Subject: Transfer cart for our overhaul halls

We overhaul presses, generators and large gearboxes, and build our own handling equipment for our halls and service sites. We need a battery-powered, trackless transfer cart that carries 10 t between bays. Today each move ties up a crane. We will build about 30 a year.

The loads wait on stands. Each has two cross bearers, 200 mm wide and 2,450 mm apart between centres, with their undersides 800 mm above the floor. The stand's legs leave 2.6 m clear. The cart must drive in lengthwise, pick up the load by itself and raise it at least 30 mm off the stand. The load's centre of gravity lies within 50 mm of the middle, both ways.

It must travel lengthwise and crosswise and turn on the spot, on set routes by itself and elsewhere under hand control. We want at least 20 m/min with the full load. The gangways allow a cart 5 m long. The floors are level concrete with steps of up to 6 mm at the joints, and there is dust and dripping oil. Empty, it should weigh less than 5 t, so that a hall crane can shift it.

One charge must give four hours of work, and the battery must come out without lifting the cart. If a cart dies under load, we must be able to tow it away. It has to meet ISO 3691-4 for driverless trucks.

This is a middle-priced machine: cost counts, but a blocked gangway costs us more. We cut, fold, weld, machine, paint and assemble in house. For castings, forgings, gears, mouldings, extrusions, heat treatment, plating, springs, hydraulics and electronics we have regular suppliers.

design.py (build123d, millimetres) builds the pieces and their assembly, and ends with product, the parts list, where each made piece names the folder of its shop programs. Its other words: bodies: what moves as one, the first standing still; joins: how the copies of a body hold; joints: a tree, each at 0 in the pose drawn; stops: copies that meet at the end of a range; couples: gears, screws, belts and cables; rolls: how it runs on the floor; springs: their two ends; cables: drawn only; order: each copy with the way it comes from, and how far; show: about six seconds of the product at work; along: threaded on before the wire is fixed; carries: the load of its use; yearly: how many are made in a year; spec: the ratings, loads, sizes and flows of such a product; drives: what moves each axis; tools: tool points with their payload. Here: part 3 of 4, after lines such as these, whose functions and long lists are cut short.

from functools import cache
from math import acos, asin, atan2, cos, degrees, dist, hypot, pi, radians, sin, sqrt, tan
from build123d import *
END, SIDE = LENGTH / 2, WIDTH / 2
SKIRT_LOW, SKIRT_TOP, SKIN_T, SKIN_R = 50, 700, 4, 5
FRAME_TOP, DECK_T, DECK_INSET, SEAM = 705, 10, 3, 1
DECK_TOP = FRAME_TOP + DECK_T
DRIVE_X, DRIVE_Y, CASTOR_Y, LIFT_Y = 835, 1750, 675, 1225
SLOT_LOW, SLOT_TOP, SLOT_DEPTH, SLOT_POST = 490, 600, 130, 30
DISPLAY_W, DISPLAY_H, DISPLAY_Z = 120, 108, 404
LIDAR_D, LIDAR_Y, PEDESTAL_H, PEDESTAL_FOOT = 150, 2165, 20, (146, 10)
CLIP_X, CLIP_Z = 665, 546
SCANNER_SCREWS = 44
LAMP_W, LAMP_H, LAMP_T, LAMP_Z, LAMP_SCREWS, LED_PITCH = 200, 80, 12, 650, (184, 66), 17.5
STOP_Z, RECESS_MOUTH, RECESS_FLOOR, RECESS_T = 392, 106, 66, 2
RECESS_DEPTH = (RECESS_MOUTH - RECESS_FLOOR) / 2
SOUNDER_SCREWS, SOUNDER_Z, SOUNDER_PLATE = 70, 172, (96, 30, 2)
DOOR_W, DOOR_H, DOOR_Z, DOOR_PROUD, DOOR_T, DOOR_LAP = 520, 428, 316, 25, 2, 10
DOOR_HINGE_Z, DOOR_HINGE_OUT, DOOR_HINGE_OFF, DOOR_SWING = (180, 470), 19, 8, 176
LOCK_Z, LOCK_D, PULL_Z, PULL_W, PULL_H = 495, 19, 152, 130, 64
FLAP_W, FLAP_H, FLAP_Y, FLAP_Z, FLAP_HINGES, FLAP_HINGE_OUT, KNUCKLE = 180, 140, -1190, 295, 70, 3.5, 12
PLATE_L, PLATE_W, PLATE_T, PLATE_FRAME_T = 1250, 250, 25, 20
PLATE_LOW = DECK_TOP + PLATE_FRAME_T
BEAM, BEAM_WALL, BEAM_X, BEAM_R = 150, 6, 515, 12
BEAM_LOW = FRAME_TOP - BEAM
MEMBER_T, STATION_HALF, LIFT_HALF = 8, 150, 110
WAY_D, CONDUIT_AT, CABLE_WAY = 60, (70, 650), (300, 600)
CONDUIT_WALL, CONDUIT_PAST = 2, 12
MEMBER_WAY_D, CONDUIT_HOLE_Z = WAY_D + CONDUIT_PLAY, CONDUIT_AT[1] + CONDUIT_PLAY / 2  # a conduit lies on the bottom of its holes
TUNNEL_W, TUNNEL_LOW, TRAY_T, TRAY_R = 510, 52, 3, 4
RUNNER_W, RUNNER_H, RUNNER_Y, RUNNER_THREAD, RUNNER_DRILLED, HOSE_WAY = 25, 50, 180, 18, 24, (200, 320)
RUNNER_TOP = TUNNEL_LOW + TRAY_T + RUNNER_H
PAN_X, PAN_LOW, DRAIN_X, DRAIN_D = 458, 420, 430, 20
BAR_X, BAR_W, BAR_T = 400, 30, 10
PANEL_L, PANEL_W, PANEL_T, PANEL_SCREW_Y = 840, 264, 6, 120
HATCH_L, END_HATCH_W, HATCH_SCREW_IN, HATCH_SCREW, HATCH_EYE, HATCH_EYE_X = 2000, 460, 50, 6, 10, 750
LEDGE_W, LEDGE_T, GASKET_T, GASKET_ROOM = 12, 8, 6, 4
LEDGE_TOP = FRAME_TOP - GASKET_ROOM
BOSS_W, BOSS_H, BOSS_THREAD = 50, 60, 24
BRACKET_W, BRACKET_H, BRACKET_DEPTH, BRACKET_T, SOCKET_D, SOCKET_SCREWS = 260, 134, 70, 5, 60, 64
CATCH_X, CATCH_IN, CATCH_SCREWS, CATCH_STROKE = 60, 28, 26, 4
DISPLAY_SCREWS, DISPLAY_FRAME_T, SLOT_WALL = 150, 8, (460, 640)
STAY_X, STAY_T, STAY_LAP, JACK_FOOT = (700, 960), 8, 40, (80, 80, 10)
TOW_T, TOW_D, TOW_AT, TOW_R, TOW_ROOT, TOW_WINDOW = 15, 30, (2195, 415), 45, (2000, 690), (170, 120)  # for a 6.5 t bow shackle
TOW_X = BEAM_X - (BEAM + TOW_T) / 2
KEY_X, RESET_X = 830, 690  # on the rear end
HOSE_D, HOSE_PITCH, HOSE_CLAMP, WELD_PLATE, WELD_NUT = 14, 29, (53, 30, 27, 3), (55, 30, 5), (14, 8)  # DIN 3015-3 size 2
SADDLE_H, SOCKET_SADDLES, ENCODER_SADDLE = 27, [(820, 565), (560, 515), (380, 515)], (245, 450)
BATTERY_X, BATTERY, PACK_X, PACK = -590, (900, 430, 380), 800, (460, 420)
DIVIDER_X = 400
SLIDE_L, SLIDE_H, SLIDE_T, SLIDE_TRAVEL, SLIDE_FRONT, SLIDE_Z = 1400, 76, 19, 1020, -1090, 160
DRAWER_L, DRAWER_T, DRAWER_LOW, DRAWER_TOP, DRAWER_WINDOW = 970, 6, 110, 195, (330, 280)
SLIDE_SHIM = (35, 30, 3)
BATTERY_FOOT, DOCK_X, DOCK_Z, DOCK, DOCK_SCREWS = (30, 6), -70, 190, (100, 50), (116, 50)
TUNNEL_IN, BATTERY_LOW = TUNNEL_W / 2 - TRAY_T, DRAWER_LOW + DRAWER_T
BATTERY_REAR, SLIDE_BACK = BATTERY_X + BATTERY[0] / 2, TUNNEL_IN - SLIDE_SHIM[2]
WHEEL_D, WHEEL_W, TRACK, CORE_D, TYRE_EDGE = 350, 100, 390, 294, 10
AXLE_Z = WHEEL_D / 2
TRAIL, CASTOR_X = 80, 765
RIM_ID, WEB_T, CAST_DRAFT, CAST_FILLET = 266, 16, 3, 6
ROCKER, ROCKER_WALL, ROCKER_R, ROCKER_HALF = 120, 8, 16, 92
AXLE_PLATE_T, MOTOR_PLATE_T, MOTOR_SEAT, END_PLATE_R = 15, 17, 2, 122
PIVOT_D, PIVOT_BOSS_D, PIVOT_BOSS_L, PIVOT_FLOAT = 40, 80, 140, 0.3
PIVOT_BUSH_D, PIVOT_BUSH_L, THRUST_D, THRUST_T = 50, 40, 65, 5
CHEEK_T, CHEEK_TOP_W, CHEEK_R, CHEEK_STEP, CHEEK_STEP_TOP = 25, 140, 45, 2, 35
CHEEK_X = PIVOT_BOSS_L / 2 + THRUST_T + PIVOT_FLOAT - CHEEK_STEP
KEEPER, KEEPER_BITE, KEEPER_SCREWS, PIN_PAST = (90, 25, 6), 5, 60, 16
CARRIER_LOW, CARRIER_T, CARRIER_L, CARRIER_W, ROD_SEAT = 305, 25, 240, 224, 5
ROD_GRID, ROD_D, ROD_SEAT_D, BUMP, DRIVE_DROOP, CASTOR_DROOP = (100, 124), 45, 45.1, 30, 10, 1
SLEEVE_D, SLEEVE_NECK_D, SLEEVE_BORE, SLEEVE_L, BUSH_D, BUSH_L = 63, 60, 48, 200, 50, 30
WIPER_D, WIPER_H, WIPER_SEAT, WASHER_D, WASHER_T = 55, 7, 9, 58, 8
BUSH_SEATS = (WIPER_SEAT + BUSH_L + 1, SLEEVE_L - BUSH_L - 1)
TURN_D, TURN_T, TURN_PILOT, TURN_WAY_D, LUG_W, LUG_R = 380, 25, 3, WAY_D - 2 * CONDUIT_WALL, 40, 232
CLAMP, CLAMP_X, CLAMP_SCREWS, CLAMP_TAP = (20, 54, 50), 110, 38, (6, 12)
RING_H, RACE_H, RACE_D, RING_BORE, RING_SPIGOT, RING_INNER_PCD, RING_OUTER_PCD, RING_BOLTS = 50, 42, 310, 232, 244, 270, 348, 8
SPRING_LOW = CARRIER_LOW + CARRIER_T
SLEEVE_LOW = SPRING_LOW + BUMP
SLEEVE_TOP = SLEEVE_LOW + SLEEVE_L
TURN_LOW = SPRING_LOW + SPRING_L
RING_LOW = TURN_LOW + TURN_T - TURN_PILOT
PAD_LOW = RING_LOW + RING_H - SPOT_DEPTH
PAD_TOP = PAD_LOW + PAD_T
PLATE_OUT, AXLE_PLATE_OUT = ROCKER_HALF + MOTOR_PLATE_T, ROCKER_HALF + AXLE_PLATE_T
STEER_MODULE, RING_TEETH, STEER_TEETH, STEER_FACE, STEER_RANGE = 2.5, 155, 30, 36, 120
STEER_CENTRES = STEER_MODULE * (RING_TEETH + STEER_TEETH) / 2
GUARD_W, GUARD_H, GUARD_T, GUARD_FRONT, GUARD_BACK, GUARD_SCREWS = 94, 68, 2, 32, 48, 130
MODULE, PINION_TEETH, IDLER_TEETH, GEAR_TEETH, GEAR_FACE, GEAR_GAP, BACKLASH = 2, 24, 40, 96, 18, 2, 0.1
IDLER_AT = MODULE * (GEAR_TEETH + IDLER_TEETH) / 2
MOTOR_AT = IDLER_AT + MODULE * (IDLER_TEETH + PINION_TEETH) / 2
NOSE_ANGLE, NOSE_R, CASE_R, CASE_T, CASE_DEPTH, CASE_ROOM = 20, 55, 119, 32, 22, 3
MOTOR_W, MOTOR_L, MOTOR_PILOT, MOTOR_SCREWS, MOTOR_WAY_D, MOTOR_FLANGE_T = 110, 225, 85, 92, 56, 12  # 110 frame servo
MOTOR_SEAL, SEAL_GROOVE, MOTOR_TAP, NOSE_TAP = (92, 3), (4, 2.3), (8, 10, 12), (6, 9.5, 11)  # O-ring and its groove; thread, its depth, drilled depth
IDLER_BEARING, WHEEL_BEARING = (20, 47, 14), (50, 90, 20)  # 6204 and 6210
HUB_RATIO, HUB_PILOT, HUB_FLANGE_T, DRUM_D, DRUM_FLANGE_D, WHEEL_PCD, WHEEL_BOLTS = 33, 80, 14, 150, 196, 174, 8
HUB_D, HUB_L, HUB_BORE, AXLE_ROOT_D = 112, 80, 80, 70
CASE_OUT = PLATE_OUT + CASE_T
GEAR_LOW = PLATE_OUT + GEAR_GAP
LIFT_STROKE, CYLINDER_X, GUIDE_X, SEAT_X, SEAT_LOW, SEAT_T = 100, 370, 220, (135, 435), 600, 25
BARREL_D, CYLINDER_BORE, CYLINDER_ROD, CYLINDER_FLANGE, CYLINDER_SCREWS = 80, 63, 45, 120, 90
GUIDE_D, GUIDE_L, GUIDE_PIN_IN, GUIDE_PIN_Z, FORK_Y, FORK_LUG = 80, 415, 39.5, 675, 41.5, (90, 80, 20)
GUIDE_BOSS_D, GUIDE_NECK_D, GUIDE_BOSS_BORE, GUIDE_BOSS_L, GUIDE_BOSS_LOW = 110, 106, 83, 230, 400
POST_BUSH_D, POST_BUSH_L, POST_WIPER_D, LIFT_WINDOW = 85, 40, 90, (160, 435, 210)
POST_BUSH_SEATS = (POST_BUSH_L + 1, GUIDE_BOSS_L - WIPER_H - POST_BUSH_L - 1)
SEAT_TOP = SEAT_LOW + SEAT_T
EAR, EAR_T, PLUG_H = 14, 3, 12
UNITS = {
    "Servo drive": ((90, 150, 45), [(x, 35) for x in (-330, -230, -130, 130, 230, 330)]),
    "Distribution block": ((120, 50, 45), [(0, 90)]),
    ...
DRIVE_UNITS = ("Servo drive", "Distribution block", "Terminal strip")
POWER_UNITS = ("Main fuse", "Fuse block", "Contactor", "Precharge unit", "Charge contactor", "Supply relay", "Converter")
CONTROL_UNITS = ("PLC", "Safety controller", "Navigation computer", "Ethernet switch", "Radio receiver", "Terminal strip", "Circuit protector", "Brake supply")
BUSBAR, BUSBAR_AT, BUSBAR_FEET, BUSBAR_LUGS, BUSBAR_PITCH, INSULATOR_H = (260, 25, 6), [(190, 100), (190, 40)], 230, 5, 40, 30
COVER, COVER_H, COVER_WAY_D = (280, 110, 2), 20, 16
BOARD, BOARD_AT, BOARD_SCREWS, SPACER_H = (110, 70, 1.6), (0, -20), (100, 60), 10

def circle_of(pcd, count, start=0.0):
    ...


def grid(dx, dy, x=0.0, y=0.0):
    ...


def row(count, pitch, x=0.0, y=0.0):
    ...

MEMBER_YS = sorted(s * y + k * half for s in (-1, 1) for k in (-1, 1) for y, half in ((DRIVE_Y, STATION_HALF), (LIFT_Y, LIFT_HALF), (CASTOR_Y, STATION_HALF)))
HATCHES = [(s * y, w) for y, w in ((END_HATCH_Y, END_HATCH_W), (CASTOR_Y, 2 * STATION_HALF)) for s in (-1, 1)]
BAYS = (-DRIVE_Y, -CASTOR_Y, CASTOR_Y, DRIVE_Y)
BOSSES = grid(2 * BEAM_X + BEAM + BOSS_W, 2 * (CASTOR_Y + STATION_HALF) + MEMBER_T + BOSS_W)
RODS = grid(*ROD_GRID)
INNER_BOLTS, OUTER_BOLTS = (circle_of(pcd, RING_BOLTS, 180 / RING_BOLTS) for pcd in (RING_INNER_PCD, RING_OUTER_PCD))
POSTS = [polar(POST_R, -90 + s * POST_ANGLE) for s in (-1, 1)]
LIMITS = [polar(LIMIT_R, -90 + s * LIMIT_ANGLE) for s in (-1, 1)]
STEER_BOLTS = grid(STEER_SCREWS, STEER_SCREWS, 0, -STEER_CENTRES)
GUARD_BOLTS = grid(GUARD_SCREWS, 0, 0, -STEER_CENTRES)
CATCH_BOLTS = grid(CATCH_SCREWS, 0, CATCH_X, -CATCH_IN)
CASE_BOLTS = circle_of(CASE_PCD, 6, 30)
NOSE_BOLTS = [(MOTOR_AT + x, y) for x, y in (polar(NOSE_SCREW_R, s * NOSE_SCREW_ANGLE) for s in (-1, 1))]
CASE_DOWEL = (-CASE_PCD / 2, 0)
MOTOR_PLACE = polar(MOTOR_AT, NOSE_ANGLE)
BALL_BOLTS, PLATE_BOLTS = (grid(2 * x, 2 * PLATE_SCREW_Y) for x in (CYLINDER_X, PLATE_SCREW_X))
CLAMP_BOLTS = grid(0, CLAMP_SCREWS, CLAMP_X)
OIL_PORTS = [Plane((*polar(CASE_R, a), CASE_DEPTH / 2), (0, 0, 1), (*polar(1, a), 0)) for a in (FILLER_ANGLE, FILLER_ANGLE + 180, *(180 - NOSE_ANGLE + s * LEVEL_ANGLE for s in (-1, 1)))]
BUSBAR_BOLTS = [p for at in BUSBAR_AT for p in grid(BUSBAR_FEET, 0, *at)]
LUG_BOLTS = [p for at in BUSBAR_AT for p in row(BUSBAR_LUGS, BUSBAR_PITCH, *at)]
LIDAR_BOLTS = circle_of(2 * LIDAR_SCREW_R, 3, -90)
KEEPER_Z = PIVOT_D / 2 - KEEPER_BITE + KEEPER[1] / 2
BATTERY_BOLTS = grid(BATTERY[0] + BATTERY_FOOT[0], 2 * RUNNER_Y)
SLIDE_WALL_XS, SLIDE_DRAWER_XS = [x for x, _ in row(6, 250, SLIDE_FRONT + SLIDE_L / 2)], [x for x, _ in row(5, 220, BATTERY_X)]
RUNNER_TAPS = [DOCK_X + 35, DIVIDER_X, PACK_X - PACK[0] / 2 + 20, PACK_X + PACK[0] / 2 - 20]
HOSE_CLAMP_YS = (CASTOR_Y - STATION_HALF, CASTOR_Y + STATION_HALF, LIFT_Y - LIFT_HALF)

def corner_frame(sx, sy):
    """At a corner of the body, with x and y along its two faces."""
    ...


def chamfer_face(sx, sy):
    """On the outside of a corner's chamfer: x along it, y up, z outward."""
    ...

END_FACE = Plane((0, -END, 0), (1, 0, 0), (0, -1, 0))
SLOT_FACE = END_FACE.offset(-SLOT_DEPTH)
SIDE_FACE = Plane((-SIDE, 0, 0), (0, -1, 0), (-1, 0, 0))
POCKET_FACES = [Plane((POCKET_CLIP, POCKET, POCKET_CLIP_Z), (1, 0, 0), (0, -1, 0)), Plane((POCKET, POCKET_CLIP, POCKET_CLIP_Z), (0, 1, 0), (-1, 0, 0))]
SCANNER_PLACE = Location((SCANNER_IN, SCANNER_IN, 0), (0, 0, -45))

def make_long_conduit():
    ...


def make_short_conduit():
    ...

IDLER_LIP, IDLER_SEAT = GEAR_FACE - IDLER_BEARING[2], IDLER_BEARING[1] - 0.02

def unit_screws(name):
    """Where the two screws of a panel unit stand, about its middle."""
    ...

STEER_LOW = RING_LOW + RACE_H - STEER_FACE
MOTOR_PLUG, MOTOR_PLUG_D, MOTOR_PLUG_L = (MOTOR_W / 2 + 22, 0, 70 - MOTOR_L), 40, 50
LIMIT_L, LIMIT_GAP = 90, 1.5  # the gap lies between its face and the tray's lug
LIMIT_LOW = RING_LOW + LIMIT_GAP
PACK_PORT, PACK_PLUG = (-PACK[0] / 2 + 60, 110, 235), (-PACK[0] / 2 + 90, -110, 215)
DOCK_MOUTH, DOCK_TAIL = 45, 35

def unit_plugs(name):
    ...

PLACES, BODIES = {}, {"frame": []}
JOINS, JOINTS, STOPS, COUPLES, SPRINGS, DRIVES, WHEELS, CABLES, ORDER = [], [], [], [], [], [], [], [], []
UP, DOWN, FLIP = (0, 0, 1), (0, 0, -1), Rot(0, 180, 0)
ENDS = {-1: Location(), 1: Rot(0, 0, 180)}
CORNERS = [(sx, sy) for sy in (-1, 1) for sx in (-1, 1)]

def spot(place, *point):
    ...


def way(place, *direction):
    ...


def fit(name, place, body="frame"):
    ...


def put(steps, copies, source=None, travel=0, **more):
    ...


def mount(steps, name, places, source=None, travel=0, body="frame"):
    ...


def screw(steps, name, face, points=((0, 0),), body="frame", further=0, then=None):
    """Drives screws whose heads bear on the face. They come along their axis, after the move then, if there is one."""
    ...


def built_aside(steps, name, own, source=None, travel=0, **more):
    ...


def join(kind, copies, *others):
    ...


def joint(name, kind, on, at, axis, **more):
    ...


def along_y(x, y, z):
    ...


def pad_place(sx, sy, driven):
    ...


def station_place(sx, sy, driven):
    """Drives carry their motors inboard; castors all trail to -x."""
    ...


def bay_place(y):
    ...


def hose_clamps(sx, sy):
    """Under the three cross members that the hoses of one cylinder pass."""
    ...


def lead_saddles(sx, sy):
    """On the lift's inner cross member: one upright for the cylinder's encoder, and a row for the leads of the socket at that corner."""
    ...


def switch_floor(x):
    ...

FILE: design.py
def weld_frame():
    beams = mount(ORDER, "Main beam", [Pos(s * BEAM_X, 0, FRAME_TOP - BEAM / 2) for s in (-1, 1)])
    members = dict(zip(MEMBER_YS, mount(ORDER, "Cross member", [along_y(0, y + MEMBER_T / 2, 0) for y in MEMBER_YS], DOWN, 300)))
    between = lambda y, half: (members[y - half], members[y + half])
    join("weld", beams, *members.values())
    for x in (-CONDUIT_AT[0], CONDUIT_AT[0]):
        join("weld", mount(ORDER, "Long conduit", [along_y(x, 0, CONDUIT_AT[1])], (0, -1, 0), END + CASTOR_Y), *between(0, CASTOR_Y - STATION_HALF))
        for s in (-1, 1):
            tube = mount(ORDER, "Short conduit", [along_y(x, s * (DRIVE_Y + CASTOR_Y) / 2, CONDUIT_AT[1])], (0, s, 0), DRIVE_Y)
            join("weld", tube, members[s * (CASTOR_Y + STATION_HALF)], members[s * (DRIVE_Y - STATION_HALF)])
    for n, (sx, sy) in enumerate(CORNERS, 1):
        across = Location(Plane((sx * BEAM_X, sy * DRIVE_Y, CONDUIT_AT[1]), (0, sy, 0), (sx, 0, 0)))
        join("weld", mount(ORDER, "Beam conduit", [across], (sx, 0, 0), BEAM + 30), beams[sx > 0])
        either_way_up = Pos(Z=PAD_TOP) if sx == sy else Pos(Z=BEAM_LOW) * Rot(180, 0, 0)
        gusset = mount(ORDER, "Pad gusset", [Pos(0, sy * DRIVE_Y) * ENDS[-sx] * either_way_up], DOWN, 150)
        join("weld", gusset, beams[sx > 0], *between(sy * DRIVE_Y, STATION_HALF))
        castor_gusset = mount(ORDER, "Castor gusset", [Pos(0, sy * CASTOR_Y, PAD_TOP) * ENDS[-sx]], DOWN, 150)
        join("weld", castor_gusset, beams[sx > 0], *between(sy * CASTOR_Y, STATION_HALF))
        for name, driven, y in (("Drive pad", True, DRIVE_Y), ("Castor pad", False, CASTOR_Y)):
            join("weld", mount(ORDER, name, [pad_place(sx, sy, driven) * Pos(Z=PAD_TOP) * FLIP], DOWN, 150), *between(sy * y, STATION_HALF))
        posts = mount(ORDER, "Stop post", [pad_place(sx, sy, True) * Pos(x, y, TURN_LOW) for x, y in POSTS], DOWN, 30)
        join("weld", posts + gusset, f"Drive pad-{n}")
        join("weld", castor_gusset, f"Castor pad-{n}")
        seat = mount(ORDER, "Lift seat", [Pos(0, sy * LIFT_Y, SEAT_LOW) * ENDS[-sx]], UP, 120)
        join("weld", seat, *between(sy * LIFT_Y, LIFT_HALF))
        join("weld", mount(ORDER, "Guide boss", [Pos(sx * GUIDE_X, sy * LIFT_Y, GUIDE_BOSS_LOW)], DOWN, 60), *seat)
    for x, y in BOSSES:
        join("weld", mount(ORDER, "Lifting boss", [Pos(x, y, FRAME_TOP - BOSS_H)], UP, 80), beams[x > 0], min(members.items(), key=lambda m: abs(m[0] - y))[1])
    for y in BAYS:
        pan = mount(ORDER, "Pan", [Pos(0, y, 0)], DOWN, 160)
        join("weld", pan, *between(y, STATION_HALF))
        join("weld", mount(ORDER, "Panel bar", [Pos(s * BAR_X, y, PAN_LOW + TRAY_T) for s in (-1, 1)], UP, 300), *pan)
        join("weld", mount(ORDER, "Seal ledge", [Pos(0, y, LEDGE_TOP - LEDGE_T)], UP, 30), *beams, *between(y, STATION_HALF))
    for sx, sy in CORNERS:
        for place, y in zip(hose_clamps(sx, sy), HOSE_CLAMP_YS):
            join("weld", mount(ORDER, "Weld plate", [place], DOWN, 20), members[sy * y])
        join("weld", mount(ORDER, "Weld stud", lead_saddles(sx, sy), (0, -sy, 0), 20), members[sy * HOSE_CLAMP_YS[-1]])
    steps = []
    tunnel = mount(steps, "Tunnel half", [ENDS[1]]) + mount(steps, "Tunnel half", [ENDS[-1]], (0, 1, 0), 30)
    join("weld", tunnel[:1], tunnel[1])
    for half, s in zip(tunnel, ENDS):
        join("weld", mount(steps, "Runner", [Pos(0, s * RUNNER_Y, RUNNER_TOP)], UP, 520), half)
    built_aside(ORDER, "tunnel", steps, DOWN, 200)
    join("weld", tunnel, *beams)
    deck = mount(ORDER, "Deck", [Pos(Z=FRAME_TOP)], UP, 30)
    join("weld", deck, *beams, *members.values())
    walls, panels = [], []
    for s, end in ENDS.items():
        walls += mount(ORDER, "Slot wall", [end * Location(SLOT_FACE) * Pos(Z=-SKIN_T)], (0, s, 0), 160)
        join("weld", walls[-1:], *beams)
        join("weld", mount(ORDER, "End band", [end], (0, s, 0), 160), walls[-1])
        panels += mount(ORDER, "End panel" if s < 0 else "Rear panel", [end], (0, s, 0), 160)
        join("weld", panels[-1:], walls[-1])
        surround = end * Location(END_FACE) * Pos(0, DISPLAY_Z, -SKIN_T - DISPLAY_FRAME_T)
        join("weld", mount(ORDER, "Display frame", [surround], (0, -s, 0), 20), panels[-1])
    for s, beam in zip((-1, 1), beams):
        join("weld", mount(ORDER, "Tow lug", [Pos(s * TOW_X - TOW_T / 2, 0, 0) * Location(Plane.YZ)], DOWN, 330), beam, walls[1], panels[1])
    join("weld", mount(ORDER, "Button recess", [switch_floor(x) for x in (KEY_X, RESET_X)], (0, -1, 0), 40), panels[1])
    for k, (s, side) in enumerate(ENDS.items()):
        steps, face = [], side * Location(SIDE_FACE)
        skirt = mount(steps, "Side skirt", [side])
        for sy in (-1, 1):
            chamfer = side * Location(chamfer_face(-1, sy))
            join("weld", mount(steps, "Button recess", [chamfer * Pos(0, STOP_Z, -SKIN_T - RECESS_DEPTH)], way(chamfer, *DOWN), 40), *skirt)
        join("weld", mount(steps, "Socket bracket", [face * Pos(-FLAP_Y, FLAP_Z, -SKIN_T)], (-s, 0, 0), 30), *skirt)
        join("weld", mount(steps, "Door hinge pin", door_hinges(side), (s, 0, 0), 30), *skirt)
        hang_flap(steps, k + 1, s, side, skirt)
        built_aside(ORDER, f"skirt {k + 1}", steps, (s, 0, 0), 200)
        join("weld", skirt, *members.values(), *tunnel, *panels, "End band-1", "End band-2")
        for sy in (-1, 1):
            y = sy * (LIFT_Y + LIFT_HALF)
            beside = Pos(0, y + sy * (MEMBER_T + STAY_T) / 2) * ENDS[-s]
            stay = mount(ORDER, "Skirt stay", [beside * along_y(0, STAY_T / 2, 0)], DOWN, 560)
            join("weld", stay, members[y], *skirt)
            join("weld", mount(ORDER, "Jack foot", [beside * Pos(SIDE - SKIN_T - JACK_FOOT[0] / 2, 0, SKIRT_LOW)], DOWN, 20), *stay, *skirt)
    for n, (sx, sy) in enumerate(CORNERS, 1):
        steps, corner = [], corner_frame(sx, sy)
        shelf = mount(steps, "Shelf", [corner * Pos(Z=SKIRT_LOW)])
        wall = mount(steps, "Pocket wall", [corner], UP, 20)
        built_aside(ORDER, f"pocket {n}", steps, DOWN, 130)
        rim = mount(ORDER, "Shelf rim", [corner], DOWN, 60)
        join("weld", rim + wall, *shelf, f"Side skirt-{1 + (sx > 0)}", panels[sy > 0])


def door_hinges(side):
    return [side * Pos(-SIDE - DOOR_HINGE_OUT, -DOOR_W / 2 - DOOR_HINGE_OFF, z) for z in DOOR_HINGE_Z]


def hang_flap(steps, n, s, side, skirt):
    body = f"flap {n}"
    flap = mount(steps, "Flap", [side * Location(SIDE_FACE) * Pos(-FLAP_Y, FLAP_Z, -SKIN_T)], (s, 0, 0), 30, body)
    for _, y in grid(0, FLAP_HINGES, 0, FLAP_Y):
        hinge = side * Location(Plane((-SIDE - FLAP_HINGE_OUT, y, FLAP_Z + (FLAP_H + SEAM) / 2), (1, 0, 0), (0, 1, 0)))
        pin, eye = put(steps, [fit("Flap hinge pin", hinge), fit("Flap hinge eye", hinge, body)], (s, 0, 0), 40)
        join("weld", [pin], f"Socket bracket-{n}")
        join("weld", [eye], *flap)
    swing = round(180 + degrees(FLAP_HINGE_OUT / FLAP_H), 1)
    joint(body, "hinge", "frame", spot(hinge), way(hinge, *UP), range=[0, swing], holds_by=[pin, eye])  # the hinges' friction holds it open, and the catch shut; the push that lets it go is left out of the range
    STOPS.extend({"joint": body, "at": at, "between": [*flap, other]} for at, other in ((0, f"Flap catch-{n}"), (swing, *skirt)))


def hang_door(n, s, side):
    steps, body, lock, hinges = [], f"door {n}", f"lock {n}", door_hinges(side)
    face = side * Location(SIDE_FACE) * Pos(0, DOOR_Z, DOOR_PROUD)
    door = mount(steps, "Door", [face], body=body)
    eyes = mount(steps, "Door hinge eye", hinges, way(side, 0, -1, 0), 20, body)
    join("weld", eyes, *door)
    keyhole = face * Pos(0, LOCK_Z - DOOR_Z)
    barrel, cam = put(steps, [fit("Lock body", keyhole, body), fit("Lock cam", keyhole, lock)], (-s, 0, 0), 70)
    mount(steps, "Lock bezel", [keyhole], (s, 0, 0), 40, body)
    join("snap", mount(steps, "Door pull", [face * Pos(0, PULL_Z - DOOR_Z)], (s, 0, 0), 30, body), *door)
    built_aside(ORDER, body, steps, turn={"at": spot(hinges[0]), "axis": UP, "angle": 90}, path=[[0, 0, 30], [s * 100, 0, 0]])
    joint(body, "hinge", "frame", spot(hinges[0]), UP, range=[0, DOOR_SWING], lifts_off=True, holds_by="hand")
    joint(lock, "hinge", body, spot(keyhole), way(face, *UP), range=[0, 90], holds_by=[barrel, cam])
    STOPS.append({"joint": body, "at": DOOR_SWING, "between": [cam, f"Side skirt-{n}"]})  # the key meets the skirt; it is drawn as part of the cam


def side_place(at, s):
    return at * Location(Plane((0, 0, AXLE_Z), (1, 0, 0), (0, s, 0)))


def build_wheel(steps, name, core, place):
    iron = mount(steps, core, [place], body=name)
    tyre = put(steps, [fit("Tyre", place, name)], in_place="poured")
    join("overmould", tyre, *iron)
    WHEELS.append([name, *tyre])
    return iron


def motor_plug_place(side):
    """On the inboard side of the motor, turned upright."""
    plug = side * Pos(*MOTOR_PLACE, ROCKER_HALF + MOTOR_SEAT) * Pos(*MOTOR_PLUG)
    return Location(Plane(plug.position, way(side, 1, 0, 0), UP))


def fit_motor(steps, name, side, rocker):
    seat = side * Pos(Z=ROCKER_HALF + MOTOR_SEAT)
    flange, shaft = seat * Pos(*MOTOR_PLACE), seat * Rot(Z=NOSE_ANGLE) * Pos(MOTOR_AT, 0)
    mount(steps, "Motor O-ring", [flange * Pos(Z=SEAL_GROOVE[1] - MOTOR_SEAL[1] / 2)], way(side, *DOWN), 20, rocker)
    motor = [fit("Traction motor", flange, rocker), fit("Traction motor rotor", shaft, f"{name} motor")]
    put(steps, [*motor, fit("Traction motor plug", motor_plug_place(side), rocker)], way(side, *DOWN), 300)
    screw(steps, "Motor screw", flange * Pos(Z=-MOTOR_FLANGE_T) * FLIP, grid(MOTOR_SCREWS, MOTOR_SCREWS), rocker, MOTOR_L)
    return motor


def fit_traction(steps, name, side, rocker, plate, motor):
    """Three gears in their case, hub reducer and wheel, on one end of a rocker."""
    wheel, rotor, idle, sun = (f"{name} {what}" for what in ("wheel", "motor", "idler", "reducer input"))
    nose, out, inward = side * Rot(Z=NOSE_ANGLE), way(side, *UP), way(side, *DOWN)
    hub = nose * Pos(Z=CASE_OUT)
    pinion = mount(steps, "Motor pinion", [nose * Pos(MOTOR_AT, 0, GEAR_LOW)], out, 40, rotor)
    join("glue", pinion, motor[1])  # the key drives it, and retaining compound keeps it on
    own, race = [], nose * Pos(IDLER_AT, 0, GEAR_LOW + IDLER_LIP)
    idler = mount(own, "Idler", [nose * Pos(IDLER_AT, 0, GEAR_LOW) * Rot(Z=180 / IDLER_TEETH)], body=idle)
    rings = put(own, [fit("Idler bearing outer", race, idle), fit("Idler bearing inner", race, rocker)], out, 30)
    join("press", rings[:1], *idler)
    mount(steps, "Idler pin", [nose * Pos(IDLER_AT, 0, PLATE_OUT)], out, 40, rocker)
    built_aside(steps, idle, own, out, 50)
    mount(steps, "Shim", [race * Pos(Z=IDLER_BEARING[2])], out, 30, rocker)
    join("press", mount(steps, "Dowel", [nose * Pos(*CASE_DOWEL, PLATE_OUT - 12)], out, 40, rocker), plate)
    own = []
    mount(own, "Gear case", [nose * Pos(Z=PLATE_OUT)], body=rocker)
    ports = sorted((nose * Pos(Z=PLATE_OUT) * Location(plane) * Pos(Z=-1) for plane in OIL_PORTS), key=lambda port: port.position.Z)
    for stopper, port in zip(("Drain plug", "Level plug", "Level plug", "Breather plug"), ports):
        mount(own, stopper, [port], way(port, *UP), 15, rocker)
    _, drum, shaft = put(own, [fit("Hub reducer spindle", hub, rocker), fit("Hub reducer drum", hub, wheel), fit("Hub reducer input", hub, sun)], out, 50)
    gear = mount(own, "Wheel gear", [nose * Pos(Z=GEAR_LOW)], inward, 40, sun)
    join("glue", gear, shaft)  # likewise
    built_aside(steps, f"{name} case", own, out, 60)
    screw(steps, "Case screw", hub * Pos(Z=HUB_FLANGE_T), CASE_BOLTS, rocker)
    screw(steps, "Nose screw", hub, NOSE_BOLTS, rocker)
    own, middle = [], nose * Pos(Z=TRACK / 2)
    build_wheel(own, wheel, "Drive core", middle)
    built_aside(steps, wheel, own, out, 110)
    screw(steps, "Wheel screw", middle * Pos(Z=WEB_T / 2), circle_of(WHEEL_PCD, WHEEL_BOLTS), wheel)
    for body, x in ((wheel, 0), (sun, 0), (idle, IDLER_AT), (rotor, MOTOR_AT)):
        joint(body, "hinge", rocker, spot(nose, x, 0, TRACK / 2 if body == wheel else GEAR_LOW + GEAR_FACE / 2), (0, 1, 0))
    COUPLES.append({"follows": sun, "drive": wheel, "ratio": -HUB_RATIO, "between": [shaft, drum], "unit": True})
    COUPLES.append({"follows": idle, "drive": sun, "ratio": -GEAR_TEETH / IDLER_TEETH, "between": idler + gear})
    COUPLES.append({"follows": rotor, "drive": idle, "ratio": -IDLER_TEETH / PINION_TEETH, "between": pinion + idler})
    DRIVES.append({"joint": wheel, "by": motor, "rated": 500, "peak": 1000, "speed": 136, "brake": True})


def fit_castor_wheel(steps, name, side, rocker):
    wheel, own, middle, out = f"{name} wheel", [], side * Pos(-TRAIL, 0, TRACK / 2), way(side, *UP)
    core = build_wheel(own, wheel, "Castor core", middle)
    for z, source in ((-HUB_L / 2, way(side, *DOWN)), (HUB_L / 2 - WHEEL_BEARING[2], out)):
        if source == out:
            mount(own, "Bearing spacer", [middle * Pos(Z=-z)], out, 80, rocker)
        rings = put(own, [fit("Wheel bearing outer", middle * Pos(Z=z), wheel), fit("Wheel bearing inner", middle * Pos(Z=z), rocker)], source, 40)
        join("press", rings[:1], *core)
    built_aside(steps, wheel, own, out, 110)
    mount(steps, "Axle washer", [middle * Pos(Z=HUB_L / 2)], out, 20, rocker)
    screw(steps, "Axle screw", middle * Pos(Z=HUB_L / 2 + WASHER_T), body=rocker)
    joint(wheel, "hinge", rocker, spot(middle), (0, 1, 0))


def fit_steering(name, sx, sy, at, swivel):
    """The gearmotor, its pinion with the guard, and the limit switches, all on the frame pad."""
    pad, body = pad_place(sx, sy, True), f"{name} steering motor"
    axis = Pos(*spot(pad, 0, -STEER_CENTRES, PAD_TOP))
    lag = (sy * 90 - (0 if sx < 0 else 180)) * RING_TEETH / 360 % 1
    mesh = axis * Rot(Z=-sy * 90 + (0.5 + lag) * 360 / STEER_TEETH)
    motor = put(ORDER, [fit("Steering gearmotor", axis * ENDS[sx]), fit("Steering gearmotor shaft", mesh, body)], UP, 260)
    screw(ORDER, "Gearmotor screw", pad * Pos(Z=PAD_TOP + MOTOR_FLANGE_T), STEER_BOLTS)
    low = mesh * Pos(Z=STEER_LOW - PAD_TOP)
    pinion = mount(ORDER, "Steering pinion", [low], DOWN, 60, body)
    mount(ORDER, "End washer", [low * FLIP], DOWN, 20, body)
    screw(ORDER, "Washer screw", low * Pos(Z=-WASHER_T) * FLIP, body=body)
    mount(ORDER, "Pinion guard", [pad * Pos(0, -STEER_CENTRES, PAD_LOW - GUARD_H)], DOWN, GUARD_H + 10)
    screw(ORDER, "Guard screw", pad * Pos(Z=PAD_LOW - GUARD_T) * FLIP, GUARD_BOLTS)
    for x, y in LIMITS:
        put(ORDER, [fit("Limit switch", pad * Pos(x, y, LIMIT_LOW))], path=[[0, 0, LIMIT_L], way(pad, -x / 2, 0, 0), [0, 0, 200]])
    joint(body, "hinge", "frame", spot(axis), UP)
    return body, motor, pinion


def fit_pin(steps, name, pivot, half, body):
    """A pin through a fork whose outer faces stand at half, and its keeper."""
    astern, keeper = way(pivot, *DOWN), pivot * FLIP * Pos(0, KEEPER_Z, half)
    mount(steps, name, [pivot * Pos(Z=-half - PIN_PAST)], astern, 2 * half + PIN_PAST + 30, body)
    put(steps, [fit("Keeper", keeper, body)], path=[way(pivot, 0, 2 * KEEPER_BITE, 0), [60 * v for v in astern]])
    screw(steps, "Keeper screw", keeper * Pos(Z=KEEPER[2]), grid(KEEPER_SCREWS, 0), body)


def build_tray(at, pad, driven, swivel):
    """The tray with its sleeves, their bushes and the slewing ring."""
    steps, on_rods = [], lambda z: [at * Pos(x, y, z) for x, y in RODS]
    tray = mount(steps, "Turning tray", [at * Pos(Z=TURN_LOW)], body=swivel)
    sleeves = mount(steps, "Guide sleeve", on_rods(SLEEVE_LOW), DOWN, SLEEVE_TOP - TURN_LOW + 10, swivel)
    join("weld", sleeves, *tray)
    for name, z, source in (("Guide bush", BUSH_SEATS[1], UP), ("Guide bush", BUSH_SEATS[0] - BUSH_L, DOWN), ("Rod wiper", WIPER_SEAT - WIPER_H, DOWN)):
        for copy, seat in zip(mount(steps, name, on_rods(SLEEVE_LOW + z), source, BUSH_L + 15, swivel), sleeves):
            join("press", [copy], seat)
    for mouth in (at * Pos(Z=TURN_LOW) * FLIP, at * Pos(Z=TURN_LOW + TURN_T)) if driven else ():
        join("press", mount(steps, "Conduit bush", [mouth], way(mouth, *UP), 110, swivel), *tray)
    outer, inner = ("Steering ring gear", "Steering ring inner race") if driven else ("Castor ring outer race", "Castor ring inner race")
    race, _ = put(steps, [fit(outer, at * Pos(Z=RING_LOW), swivel), fit(inner, pad * Pos(Z=RING_LOW))], UP, 100)
    screw(steps, "Ring screw", at * Pos(Z=TURN_LOW) * FLIP, OUTER_BOLTS, swivel)
    return steps, sleeves, race


def build_station(sx, sy, driven):
    name = f"{'front' if sy < 0 else 'rear'} {'left' if sx < 0 else 'right'} {'drive' if driven else 'castor'}"
    swivel, carrier, rocker = f"{name} {'steering' if driven else 'swivel'}", f"{name} suspension", f"{name} rocker"
    rod, spring, droop, out = ("Guide rod", "Spring", DRIVE_DROOP, PLATE_OUT) if driven else ("Castor rod", "Castor spring", CASTOR_DROOP, AXLE_PLATE_OUT)
    at, pad, steps = station_place(sx, sy, driven), pad_place(sx, sy, driven), []
    pivot = at * Location(Plane((0, 0, AXLE_Z), (0, 1, 0), (1, 0, 0)))
    ahead, astern = way(pivot, *UP), way(pivot, *DOWN)
    lengthwise, rod_top = sx * sy * 90, SLEEVE_TOP + droop
    rock = round(degrees(asin((CARRIER_LOW - AXLE_Z) / hypot(out, END_PLATE_R)) - atan2(END_PLATE_R, out)), 2)
    joint(swivel, "hinge", "frame", spot(at, 0, 0, RING_LOW + RING_H / 2), UP, **({"range": [lengthwise - STEER_RANGE, lengthwise + STEER_RANGE]} if driven else {}))
    joint(carrier, "slide", swivel, spot(at, 0, 0, TURN_LOW), UP, range=[-droop, BUMP])  # it drops below 0 only where the floor falls away, or on jacks
    joint(rocker, "hinge", carrier, spot(pivot), ahead, range=[-rock, rock], after={carrier: BUMP})

    plate = mount(steps, "Carrier plate", [at * Pos(Z=CARRIER_LOW)], body=carrier)
    join("weld", mount(steps, "Cheek", [pivot * Pos(Z=CHEEK_X), pivot * FLIP * Pos(Z=CHEEK_X)], DOWN, 30, carrier), *plate)
    mount(steps, rod, [at * Pos(x, y, SPRING_LOW - ROD_SEAT) for x, y in RODS], UP, 20, carrier)
    screw(steps, "Rod screw", at * Pos(Z=CARRIER_LOW) * FLIP, RODS, carrier)
    if driven:
        mount(steps, "Motor cable clamp", [at * Pos(CLAMP_X, 0, SPRING_LOW)], UP, 20, carrier)
        screw(steps, "Clamp screw", at * Pos(Z=SPRING_LOW + CLAMP[2]), CLAMP_BOLTS, carrier)
    for copy, (x, y) in zip(mount(steps, spring, [at * Pos(x, y, SPRING_LOW) for x, y in RODS], UP, rod_top - SPRING_LOW + 10, carrier), RODS):
        SPRINGS.append({"copy": copy, "from": [carrier, spot(at, x, y, SPRING_LOW)], "to": [swivel, spot(at, x, y, TURN_LOW)]})
    own, sleeves, race = build_tray(at, pad, driven, swivel)
    built_aside(steps, f"{name} tray", own, UP, rod_top - SLEEVE_LOW + 10)
    washers = mount(steps, "End washer", [at * Pos(x, y, rod_top) for x, y in RODS], UP, 20, carrier)
    screw(steps, "Washer screw", at * Pos(Z=rod_top + WASHER_T), RODS, carrier)
    STOPS.extend({"joint": carrier, "at": end, "between": [copy, sleeves[0]]} for end, copy in ((-droop, washers[0]), (BUMP, plate[0])))

    own, sides = [], [side_place(at, s) for s in (1, -1)]
    beam = mount(own, "Rocker beam", [at * Pos(Z=AXLE_Z)], body=rocker)
    boss = mount(own, "Rocker boss", [pivot * Pos(Z=-PIVOT_BOSS_L / 2)], ahead, PIVOT_BOSS_L, rocker)
    ends = [mount(own, "Motor plate" if driven else "Axle plate", [side * Pos(Z=ROCKER_HALF)], way(side, *UP), 20, rocker)[0] for side in sides]
    join("weld", boss + ends, *beam)
    for side, end in zip(sides, [] if driven else ends):
        join("weld", mount(own, "Stub axle", [side * Pos(-TRAIL, 0, out)], way(side, *UP), 30, rocker), end)
    for place, source in ((pivot, astern), (pivot * FLIP, ahead)):
        join("press", mount(own, "Pivot bush", [place * Pos(Z=-PIVOT_BOSS_L / 2 - THRUST_T)], source, 60, rocker), *boss)
    built_aside(steps, rocker, own, DOWN, 180)
    fit_pin(steps, "Pivot pin", pivot, CHEEK_X + CHEEK_T, carrier)
    STOPS.extend({"joint": rocker, "at": s * rock, "between": [end, *plate]} for s, end in zip((1, -1), ends))

    halves = [(steps, f"{name} {letter}", side, rocker) for letter, side in zip("AB", sides)]
    if not driven:
        for half in halves:
            fit_castor_wheel(*half)
    else:
        for half, end, motor in zip(halves, ends, [fit_motor(*half) for half in halves]):
            fit_traction(*half, end, motor)
        body, motor, pinion = fit_steering(name, sx, sy, at, swivel)
        COUPLES.append({"follows": body, "drive": swivel, "ratio": -RING_TEETH / STEER_TEETH, "between": [*pinion, race]})
        DRIVES.append({"joint": swivel, "by": motor, "rated": 780, "peak": 1560, "speed": 49})
    built_aside(ORDER, name, steps, DOWN, 550)
    screw(ORDER, "Ring screw", pad * Pos(Z=PAD_TOP), INNER_BOLTS)
    return swivel, carrier, rocker


def build_lift(sy):
    body, at, steps, units = f"{'front' if sy < 0 else 'rear'} lift", Pos(0, sy * LIFT_Y), [], []
    top = at * Pos(Z=PLATE_LOW + PLATE_T)
    plate = mount(steps, "Load plate", [at * Pos(Z=PLATE_LOW)], body=body)
    frame = mount(steps, "Load frame", [at * Pos(Z=DECK_TOP)], DOWN, 30, body)
    screw(steps, "Plate screw", top, PLATE_BOLTS, body)
    join("weld", frame, *plate)
    for sx in (-1, 1):
        seat, guide = at * Pos(sx * CYLINDER_X, 0, SEAT_TOP), at * Pos(sx * GUIDE_X, 0)
        units += put(ORDER, [fit("Lift cylinder", seat), fit("Lift cylinder rod", seat, body)], UP, 340)
        screw(ORDER, "Cylinder screw", seat * Pos(Z=25), grid(CYLINDER_SCREWS, CYLINDER_SCREWS))
        for name, place, source in (("Post bush", Pos(Z=POST_BUSH_SEATS[0] - POST_BUSH_L), DOWN), ("Post bush", Pos(Z=POST_BUSH_SEATS[1]), UP), ("Post wiper", Pos(Z=GUIDE_BOSS_L) * FLIP, UP)):
            join("press", mount(ORDER, name, [guide * Pos(Z=GUIDE_BOSS_LOW) * place], source, 140), f"Guide boss-{CORNERS.index((sx, sy)) + 1}")
        pivot = guide * Location(Plane((0, 0, GUIDE_PIN_Z), (1, 0, 0), (0, 1, 0)))
        join("weld", mount(steps, "Fork lug", [pivot * Pos(Z=FORK_Y), pivot * FLIP * Pos(Z=FORK_Y)], DOWN, 30, body), *frame)
        mount(steps, "Guide post", [guide * Pos(Z=GUIDE_PIN_Z + GUIDE_PIN_IN - GUIDE_L)], DOWN, 90, body)
        fit_pin(steps, "Post pin", pivot, FORK_Y + FORK_LUG[2], body)
    built_aside(ORDER, body, steps, UP, GUIDE_L + 20)
    screw(ORDER, "Ball socket screw", top, BALL_BOLTS, body)
    joint(body, "slide", "frame", spot(at, 0, 0, SEAT_TOP), UP, range=[0, LIFT_STROKE])
    STOPS.extend([{"joint": body, "at": 0, "between": [*frame, "Deck-1"]}, {"joint": body, "at": LIFT_STROKE, "between": units[1::-1]}])
    DRIVES.append({"joint": body, "by": units[:2], "rated": 62000, "peak": 75000, "speed": 8})


def build_panel(name, y, units):
    steps, top = [], bay_place(y)
    mount(steps, name, [top * Pos(Z=-PANEL_T)])
    mount_units = [fit(unit, top * Pos(*p)) for unit in units for p in UNITS[unit][1]]
    put(steps, mount_units, UP, 20)
    screw(steps, "Unit screw", top * Pos(Z=EAR_T), [(x + i, y + j) for unit in units for x, y in UNITS[unit][1] for i, j in unit_screws(unit)])
    if units == DRIVE_UNITS:
        mount(steps, "Board spacer", [top * Pos(*p) for p in grid(*BOARD_SCREWS, *BOARD_AT)], UP, 20)
        mount(steps, "Lamp board", [top * Pos(*BOARD_AT, SPACER_H)], UP, 80)
        screw(steps, "Board screw", top * Pos(Z=SPACER_H + BOARD[2]), grid(*BOARD_SCREWS, *BOARD_AT))
    if units == POWER_UNITS:
        bars = top * Pos(Z=INSULATOR_H + BUSBAR[2])
        mount(steps, "Insulator", [top * Pos(*p) for p in BUSBAR_BOLTS], UP, 20)
        mount(steps, "Busbar", [top * Pos(*p, INSULATOR_H) for p in BUSBAR_AT], UP, 80)
        screw(steps, "Panel screw", bars, LUG_BOLTS)
        mount(steps, "Cover spacer", [bars * Pos(*p) for p in BUSBAR_BOLTS], UP, 20)
        mount(steps, "Busbar cover", [bars * Pos(Z=COVER_H)], UP, 60)
        screw(steps, "Clip screw", bars * Pos(Z=COVER_H + COVER[2]), BUSBAR_BOLTS)
    built_aside(ORDER, f"panel at {y}", steps, UP, 300)
    screw(ORDER, "Panel screw", top, grid(2 * BAR_X, 2 * PANEL_SCREW_Y))


def fit_corner(sx, sy):
    corner, face = corner_frame(sx, sy), Location(chamfer_face(sx, sy))
    out, inward, floor = way(face, *UP), way(face, *DOWN), face * Pos(0, STOP_Z, -SKIN_T - RECESS_DEPTH)
    clip = corner * Location(POCKET_FACES[sx != sy])
    mount(ORDER, "Cable clip", [clip], way(clip, *UP), 20)
    screw(ORDER, "Small screw", clip * Pos(Z=2))
    shelf = corner * SCANNER_PLACE * Pos(Z=SKIRT_LOW + SKIN_T)
    put(ORDER, [fit("Scanner", shelf), fit("Scanner window", shelf)], UP, 80)
    screw(ORDER, "Small screw", shelf * Pos(Z=-SKIN_T) * FLIP, grid(SCANNER_SCREWS, 0))
    mount(ORDER, "Sounder", [face * Pos(0, SOUNDER_Z, -SKIN_T)], inward, 120)
    mount(ORDER, "Sounder plate", [face * Pos(0, SOUNDER_Z)], out, 20)
    screw(ORDER, "Sounder screw", face * Pos(0, SOUNDER_Z, SOUNDER_PLATE[2]), grid(SOUNDER_SCREWS, 0))
    mount(ORDER, "Stop button", [floor], out, 60)
    mount(ORDER, "Stop button contacts", [floor * Pos(Z=-RECESS_T)], inward, 120)
    mount(ORDER, "Lamp", [face * Pos(0, LAMP_Z)], out, 20)
    screw(ORDER, "Lamp screw", face * Pos(0, LAMP_Z, LAMP_T), grid(*LAMP_SCREWS))


def fit_end(s, end):
    ledge, display, wall = end * Pos(0, -LIDAR_Y, SLOT_LOW), end * Location(END_FACE) * Pos(0, DISPLAY_Z, -SKIN_T - DISPLAY_FRAME_T), end * Location(SLOT_FACE)
    mount(ORDER, "Lidar grommet", [ledge * Pos(Z=-SKIN_T)], DOWN, 20)
    put(ORDER, [fit("Lidar pedestal", ledge)], path=[[0, 0, 3.5], [0, s * 180, 0]])
    put(ORDER, [fit(name, ledge * Pos(Z=PEDESTAL_H)) for name in ("Lidar", "Lidar window")], (0, s, 0), 180)
    screw(ORDER, "Lidar screw", ledge * Pos(Z=-SKIN_T) * FLIP, LIDAR_BOLTS)
    mount(ORDER, "Display", [display], (0, -s, 0), 40)
    screw(ORDER, "Unit screw", display * Pos(Z=-4) * FLIP, grid(DISPLAY_SCREWS, 0))
    mount(ORDER, "Cable saddle", [wall * Pos(x, CLIP_Z, -SKIN_T) * FLIP for x, _ in grid(2 * CLIP_X, 0)], (0, -s, 0), 20)
    screw(ORDER, "Clip screw", wall, grid(2 * CLIP_X, 0, 0, CLIP_Z))
    socket = end * Location(SIDE_FACE) * Pos(-FLAP_Y, FLAP_Z, -SKIN_T - BRACKET_DEPTH) * FLIP
    mount(ORDER, "Charging socket" if s < 0 else "Pendant socket", [socket], (-s, 0, 0), 60)
    screw(ORDER, "Unit screw", socket * Pos(Z=4), grid(SOCKET_SCREWS, SOCKET_SCREWS), further=40)
    flange = end * Location(SIDE_FACE) * Pos(-FLAP_Y, FLAP_Z, -SKIN_T) * Location(Plane.XZ.offset(BRACKET_H / 2))
    mount(ORDER, "Flap catch", [flange * Pos(CATCH_X, -CATCH_IN, -BRACKET_T) * FLIP], way(flange, -1, 0, 0), BRACKET_W)
    screw(ORDER, "Small screw", flange, CATCH_BOLTS)


def fit_switches():
    for name, x in (("Key switch", KEY_X), ("Reset button", RESET_X)):
        mount(ORDER, name, [switch_floor(x)], (0, 1, 0), 60)
        mount(ORDER, f"{name} contacts", [switch_floor(x) * Pos(Z=-RECESS_T)], (0, -1, 0), 60)


def fit_clamps(sx, sy):
    mount(ORDER, "Cable saddle", lead_saddles(sx, sy), (0, -sy, 0), 20)
    for place in hose_clamps(sx, sy):
        mount(ORDER, "Hose clamp", [place], DOWN, 20)
        screw(ORDER, "Hose clamp screw", place * Pos(Z=sum(HOSE_CLAMP[2:])))

def fit_tunnel():
    feet = lambda xs, s, t=8: screw(ORDER, "Foot screw", Pos(Z=RUNNER_TOP + t), [p for x in xs for p in grid(0, 2 * RUNNER_Y, x)], further=300, then=(s * 1100, 0, 0))
    mount(ORDER, "Flow divider", [Pos(DIVIDER_X, 0, RUNNER_TOP)], (1, 0, 0), 800)
    feet(RUNNER_TAPS[1:2], 1)
    mount(ORDER, "Power pack", [Pos(PACK_X, 0, RUNNER_TOP)], (1, 0, 0), 600)
    feet(RUNNER_TAPS[2:], 1)
    steps, dock = [], Location(Plane((DOCK_X + BRACKET_T, 0, DOCK_Z), (0, 1, 0), (1, 0, 0)))
    mount(steps, "Dock bracket", [Location()])
    mount(steps, "Battery dock", [dock], (1, 0, 0), 60)
    screw(steps, "Unit screw", dock * Pos(Z=4), grid(*DOCK_SCREWS))
    built_aside(ORDER, "dock", steps, (-1, 0, 0), 1100)
    feet(RUNNER_TAPS[:1], -1, BRACKET_T)


def fit_battery():
    """The battery rides on a drawer; drawn out, it stands clear of the skirt for a hoist."""
    steps, body, slides = [], "battery drawer", []
    walls = [Location(Plane((0, s * SLIDE_BACK, SLIDE_Z), (1, 0, 0), (0, -s, 0))) for s in (-1, 1)]
    for wall in walls:  # the packs, 0 to 5 thick, are made up against a gauge bar, so that the rails stand parallel and 0.5 wider than the drawer needs
        put(ORDER, [fit("Slide shim", wall * Pos(x, 0, -SLIDE_SHIM[2])) for x in SLIDE_WALL_XS], path=[way(wall, 0, 0, 20), [-SLIDE_L - 50, 0, 0]])
    mount(steps, "Battery drawer", [Pos(BATTERY_X, 0, 0)], body=body)
    for wall in walls:
        front = wall * Pos(SLIDE_FRONT, 0)
        slides += put(steps, [fit("Slide rail", front), fit("Slide runner", front, body)], way(wall, *DOWN), 20)
        screw(steps, "Slide screw", wall * Pos(Z=SLIDE_T + DRAWER_T), [(x, 0) for x in SLIDE_DRAWER_XS], body)
    seat, back = Pos(BATTERY_X, 0, BATTERY_LOW), Location(Plane((BATTERY_REAR, 0, DOCK_Z), (0, 1, 0), (1, 0, 0)))
    put(steps, [fit("Battery", seat, body), fit("Battery plug", back, body)], UP, 100)
    screw(steps, "Battery screw", seat * Pos(Z=BATTERY_FOOT[1]), BATTERY_BOLTS, body)
    built_aside(ORDER, body, steps, (-1, 0, 0), SLIDE_L + 50)
    for wall in walls:
        screw(ORDER, "Slide screw", wall * Pos(Z=-SLIDE_SHIM[2] - TRAY_T) * Rot(180, 0, 0), [(x, 0) for x in SLIDE_WALL_XS])
    joint(body, "slide", "frame", [BATTERY_X, 0, SLIDE_Z], (-1, 0, 0), range=[0, SLIDE_TRAVEL], after={"door 1": DOOR_SWING}, holds_by=slides[:2])  # the slides lock at both ends
    STOPS.extend({"joint": body, "at": end, "between": slides[1::-1]} for end in (0, SLIDE_TRAVEL))


def fit_grommets():
    outer = DRIVE_Y + STATION_HALF
    ways = [(x, s * y, CABLE_WAY[1]) for y in (CASTOR_Y - STATION_HALF, CASTOR_Y + STATION_HALF, outer) for s in (-1, 1) for x, _ in grid(2 * CABLE_WAY[0], 0)]
    ways += [(x, y, CONDUIT_HOLE_Z) for x, y in grid(2 * CONDUIT_AT[0], 2 * outer)]
    mount(ORDER, "Web grommet", [along_y(x, y + MEMBER_T / 2, z) for x, y, z in ways], (0, 1, 0), 30)
    for name, make in (("Long conduit", make_long_conduit), ("Short conduit", make_short_conduit)):
        mouth = Pos(Z=round(make().bounding_box().max.Z, 3))
        for n, tube in enumerate(PLACES[name], 1):
            for end in (tube * mouth, tube * FLIP * mouth):
                join("press", mount(ORDER, "Conduit bush", [end], way(end, *UP), 20), f"{name}-{n}")
    mouth = Pos(Z=BEAM / 2 + CONDUIT_PAST)
    for n, tube in enumerate(PLACES["Beam conduit"], 1):
        for name, end in (("Conduit bush", tube * mouth), ("Pan gland", tube * Rot(180, 0, 0) * mouth)):
            join("press", mount(ORDER, name, [end], way(end, *UP), 25), f"Beam conduit-{n}")
    for end in ENDS.values():
        wall = end * along_y(way(end, HOSE_WAY[0], 0, 0)[0], TRAY_T - TUNNEL_W / 2, HOSE_WAY[1])
        mount(ORDER, "Sheet grommet", [wall], way(wall, *UP), 30)
    mount(ORDER, "Antenna grommet", [Pos(DRAIN_X, CASTOR_Y, PAN_LOW)], DOWN, 20)


ANTENNA = (DRAIN_X - 110, CASTOR_Y, PAN_LOW)
weld_frame()
for corner in CORNERS:
    fit_corner(*corner)
for s, end in ENDS.items():
    fit_end(s, end)
fit_switches()
DRIVE_BODIES = {corner: build_station(*corner, True) for corner in CORNERS}
CASTOR_BODIES = {corner: build_station(*corner, False) for corner in CORNERS}
for s in ENDS:
    build_lift(s)
for panel_name, y, units in (("Drive panel", -DRIVE_Y, DRIVE_UNITS), ("Drive panel", DRIVE_Y, DRIVE_UNITS), ("Power panel", -CASTOR_Y, POWER_UNITS), ("Control panel", CASTOR_Y, CONTROL_UNITS)):
    build_panel(panel_name, y, units)
fit_grommets()
for corner in CORNERS:
    fit_clamps(*corner)
join("magnet", mount(ORDER, "Antenna", [Pos(*ANTENNA) * FLIP], DOWN, 30), "Pan-3")
fit_tunnel()
fit_battery()
for n, y in enumerate(BAYS, 1):
    join("glue", mount(ORDER, "Hatch gasket", [Pos(0, y, LEDGE_TOP)], UP, 30), f"Seal ledge-{n}")
for y, w in HATCHES:
    mount(ORDER, "End hatch" if w == END_HATCH_W else "Middle hatch", [Pos(0, y, FRAME_TOP)], UP, 30)
screw(ORDER, "Hatch screw", Pos(Z=DECK_TOP), [p for y, w in HATCHES for p in grid(2 * BEAM_X, w - 2 * HATCH_SCREW_IN, 0, y)])
for n, (s, side) in enumerate(ENDS.items(), 1):
    hang_door(n, s, side)


# Cables and hoses

RED, BLACK, ORANGE, GREY, VIOLET, GREEN, YELLOW = (f"{colour} rubber" for colour in ("red", "black", "orange", "grey", "violet", "green", "yellow"))


def cable(d, finish, *points):
    """A cable along straight runs with bends of 3.5 d. A fourth item names the body that holds it from that corner on."""
    corners, body = [], "frame"
    for p in points:
        body = p[3] if len(p) > 3 else body
        if not corners or dist(p[:3], corners[-1][1]) > 1:
            corners.append((body, Vector(*p[:3])))
    runs = [b[1] - a[1] for a, b in zip(corners, corners[1:])]
    marks = [(corners[0][0], corners[0][1], runs[0])]
    wants = [0, *[3.5 * d * tan(radians(before.get_angle(after)) / 2) + 1e-6 for before, after in zip(runs, runs[1:])], 0]
    for k, (before, after) in enumerate(zip(runs, runs[1:]), 1):
        cut = wants[k] * min(1, 0.98 * before.length / (wants[k - 1] + wants[k]), 0.98 * after.length / (wants[k] + wants[k + 1]))
        body, p = corners[k]
        marks += [(body, p - before.normalized() * cut, before), (body, p + after.normalized() * cut, after)] if cut > 1 else [(body, p, after)]
    marks.append((*corners[-1], runs[-1]))
    CABLES.append({"d": d, "finish": finish, "through": [[body, [round(v, 1) for v in p], [round(v, 4) for v in run.normalized()]] for body, p, run in marks]})


def over(point, z):
    return (*point[:2], z)


def lead(d, finish, a, b, via):
    """From one upright plug to another: at the height via, or through the points via."""
    via = via if isinstance(via, list) else [over(a, via)]
    cable(d, finish, a, over(a, via[0][2]), *via, over(b, via[-1][2]), b)


def plug(y, unit, k=0, copy=0):
    (_, _, tall), places = UNITS[unit]
    return spot(bay_place(y) * Pos(*places[copy]), *unit_plugs(unit)[k], tall + PLUG_H)


def lug(bar, k):
    return spot(bay_place(-CASTOR_Y), *row(BUSBAR_LUGS, BUSBAR_PITCH, *BUSBAR_AT[bar])[k], INSULATOR_H + BUSBAR[2] + 6)


def lane(at, side, y0, y1, dx=0, dz=0, past=40):
    """Straight through the holes or the conduit at (x, z), from the member at y0 to that at y1."""
    s = 1 if y1 > y0 else -1
    return [(side * at[0] + dx, y, at[1] + dz) for y in (y0 - s * past, y1 + s * past)]


INNER, OUTER, BAY_IN, BAY_OUT = CASTOR_Y - STATION_HALF, CASTOR_Y + STATION_HALF, DRIVE_Y - STATION_HALF, DRIVE_Y + STATION_HALF
POWER_BAY, CONTROL_BAY = -CASTOR_Y, CASTOR_Y
# A traction cable is gripped by the pan's gland and by the clamp on the carrier. The 0.75 m between them lies in the beam conduit, crosses above gusset and
# pad, and drops down the steering axis; it is laid without twist with the wheels lengthwise, so the steering twists it 160 degrees a metre each way.
LOOP_Z = CONDUIT_AT[1]
SADDLE_Y = LIFT_Y - LIFT_HALF - MEMBER_T / 2 - SADDLE_H


def from_dock(y, x):
    """Out of the dock's back, up behind the battery, and over it to x."""
    tail, z = DOCK_X + BRACKET_T + DOCK_TAIL, CABLE_WAY[1]
    return [(tail, y, DOCK_Z), (tail + 50, y, DOCK_Z), (tail + 50, y, z), (x, y, z)]


def wire_supply():
    for colour, target, y, off, turn in ((RED, plug(POWER_BAY, "Main fuse"), 0, -14, INNER + 30), (BLACK, lug(1, 0), -30, 14, INNER + 110)):
        x, z = off - CABLE_WAY[0], CABLE_WAY[1]
        cable(12, colour, *from_dock(y, x), (x, -turn, z), over(target, z), target)
    lead(12, RED, plug(POWER_BAY, "Main fuse", 1), plug(POWER_BAY, "Contactor"), 580)
    lead(12, RED, plug(POWER_BAY, "Contactor", 1), plug(POWER_BAY, "Contactor", 0, 1), 580)
    lead(12, RED, plug(POWER_BAY, "Contactor", 1, 1), lug(0, 0), 580)
    lead(4, RED, plug(POWER_BAY, "Contactor", 0, 1), plug(POWER_BAY, "Precharge unit"), 555)
    lead(4, RED, plug(POWER_BAY, "Precharge unit", 1), lug(0, 4), 545)
    charger, feed, converter, pump_in, pump_out = (plug(POWER_BAY, "Fuse block", k) for k in range(5))
    lead(10, RED, plug(POWER_BAY, "Main fuse", 1), feed, 560)
    from_socket, from_battery, coil, to_converter = (plug(POWER_BAY, "Supply relay", k) for k in range(4))
    lead(4, RED, converter, from_battery, 565)
    lead(4, RED, plug(POWER_BAY, "Charge contactor", 1), from_socket, 535)
    lead(4, RED, to_converter, plug(POWER_BAY, "Converter"), 535)
    lead(9, RED, charger, plug(POWER_BAY, "Charge contactor"), 595)
    lead(10, RED, lug(0, 3), pump_in, 578)
    lead(4, BLACK, lug(1, 4), plug(POWER_BAY, "Converter", 1), 540)
    lead(4, BLACK, coil, plug(POWER_BAY, "Converter", 1), 528)
    for bar, colour, dx in ((0, RED, -9), (1, BLACK, 9)):
        lead(12, colour, lug(bar, 1), plug(-DRIVE_Y, "Distribution block", 2 * bar), lane(CONDUIT_AT, -1, -OUTER, -BAY_IN, dx, past=30)[:1] + [(dx - CONDUIT_AT[0], -BAY_IN - 15, CONDUIT_AT[1])])
        lead(12, colour, lug(bar, 2), plug(DRIVE_Y, "Distribution block", 2 - 2 * bar), lane(CONDUIT_AT, -1, -INNER, BAY_IN, dx, past=50)[:1] + [(dx - CONDUIT_AT[0], BAY_IN + 15, CONDUIT_AT[1])])
    pump = spot(Pos(PACK_X, 0, RUNNER_TOP), *PACK_PLUG)
    for a, colour, off in ((pump_out, RED, -12), (lug(1, 3), BLACK, 12)):
        x, y = CABLE_WAY[0] + off, pump[1] - 2 * off
        cable(10, colour, a, over(a, CABLE_WAY[1]), (x, a[1], CABLE_WAY[1]), (x, y, CABLE_WAY[1]), (x, y, 480), (pump[0], y, 480), (pump[0], y, pump[2]))
    sockets = [(9, RED, -1, 5, 3, OUTER - 15, plug(POWER_BAY, "Charge contactor", 1)), (9, BLACK, -1, -5, 3, OUTER - 15, lug(1, 4)),
               (5, YELLOW, -1, 0, -6, -INNER - 40, plug(CONTROL_BAY, "Safety controller")),
               (9, GREY, 1, 5, 0, OUTER - 15, plug(CONTROL_BAY, "Terminal strip", -1)), (8, RED, 1, -5, 0, OUTER - 15, plug(CONTROL_BAY, "Brake supply", 4))]
    for d, colour, s, off, dz, until, target in sockets:  # up from the socket, along the saddles, and through the web
        back, x, y, z = SIDE - SKIN_T - BRACKET_DEPTH - 30, s * (CABLE_WAY[0] - off), s * (SADDLE_Y + off), CABLE_WAY[1] + dz
        riser, first = s * (back - 60 + dz), SOCKET_SADDLES[0][1] + dz
        saddles = [(s * (at + past), y, high + dz) for at, high in SOCKET_SADDLES for past in (25, -25)]
        cable(d, colour, (s * back, s * (off - FLAP_Y), FLAP_Z - dz), (riser, s * (off - FLAP_Y), FLAP_Z - dz), (riser, s * (off - FLAP_Y), FLAP_Z + 80), (riser, y, first - 80), (riser, y, first),
              *saddles, (x, y, saddles[-1][2]), (x, s * (OUTER + 60), z), (x, s * until, z), over(target, z), target)
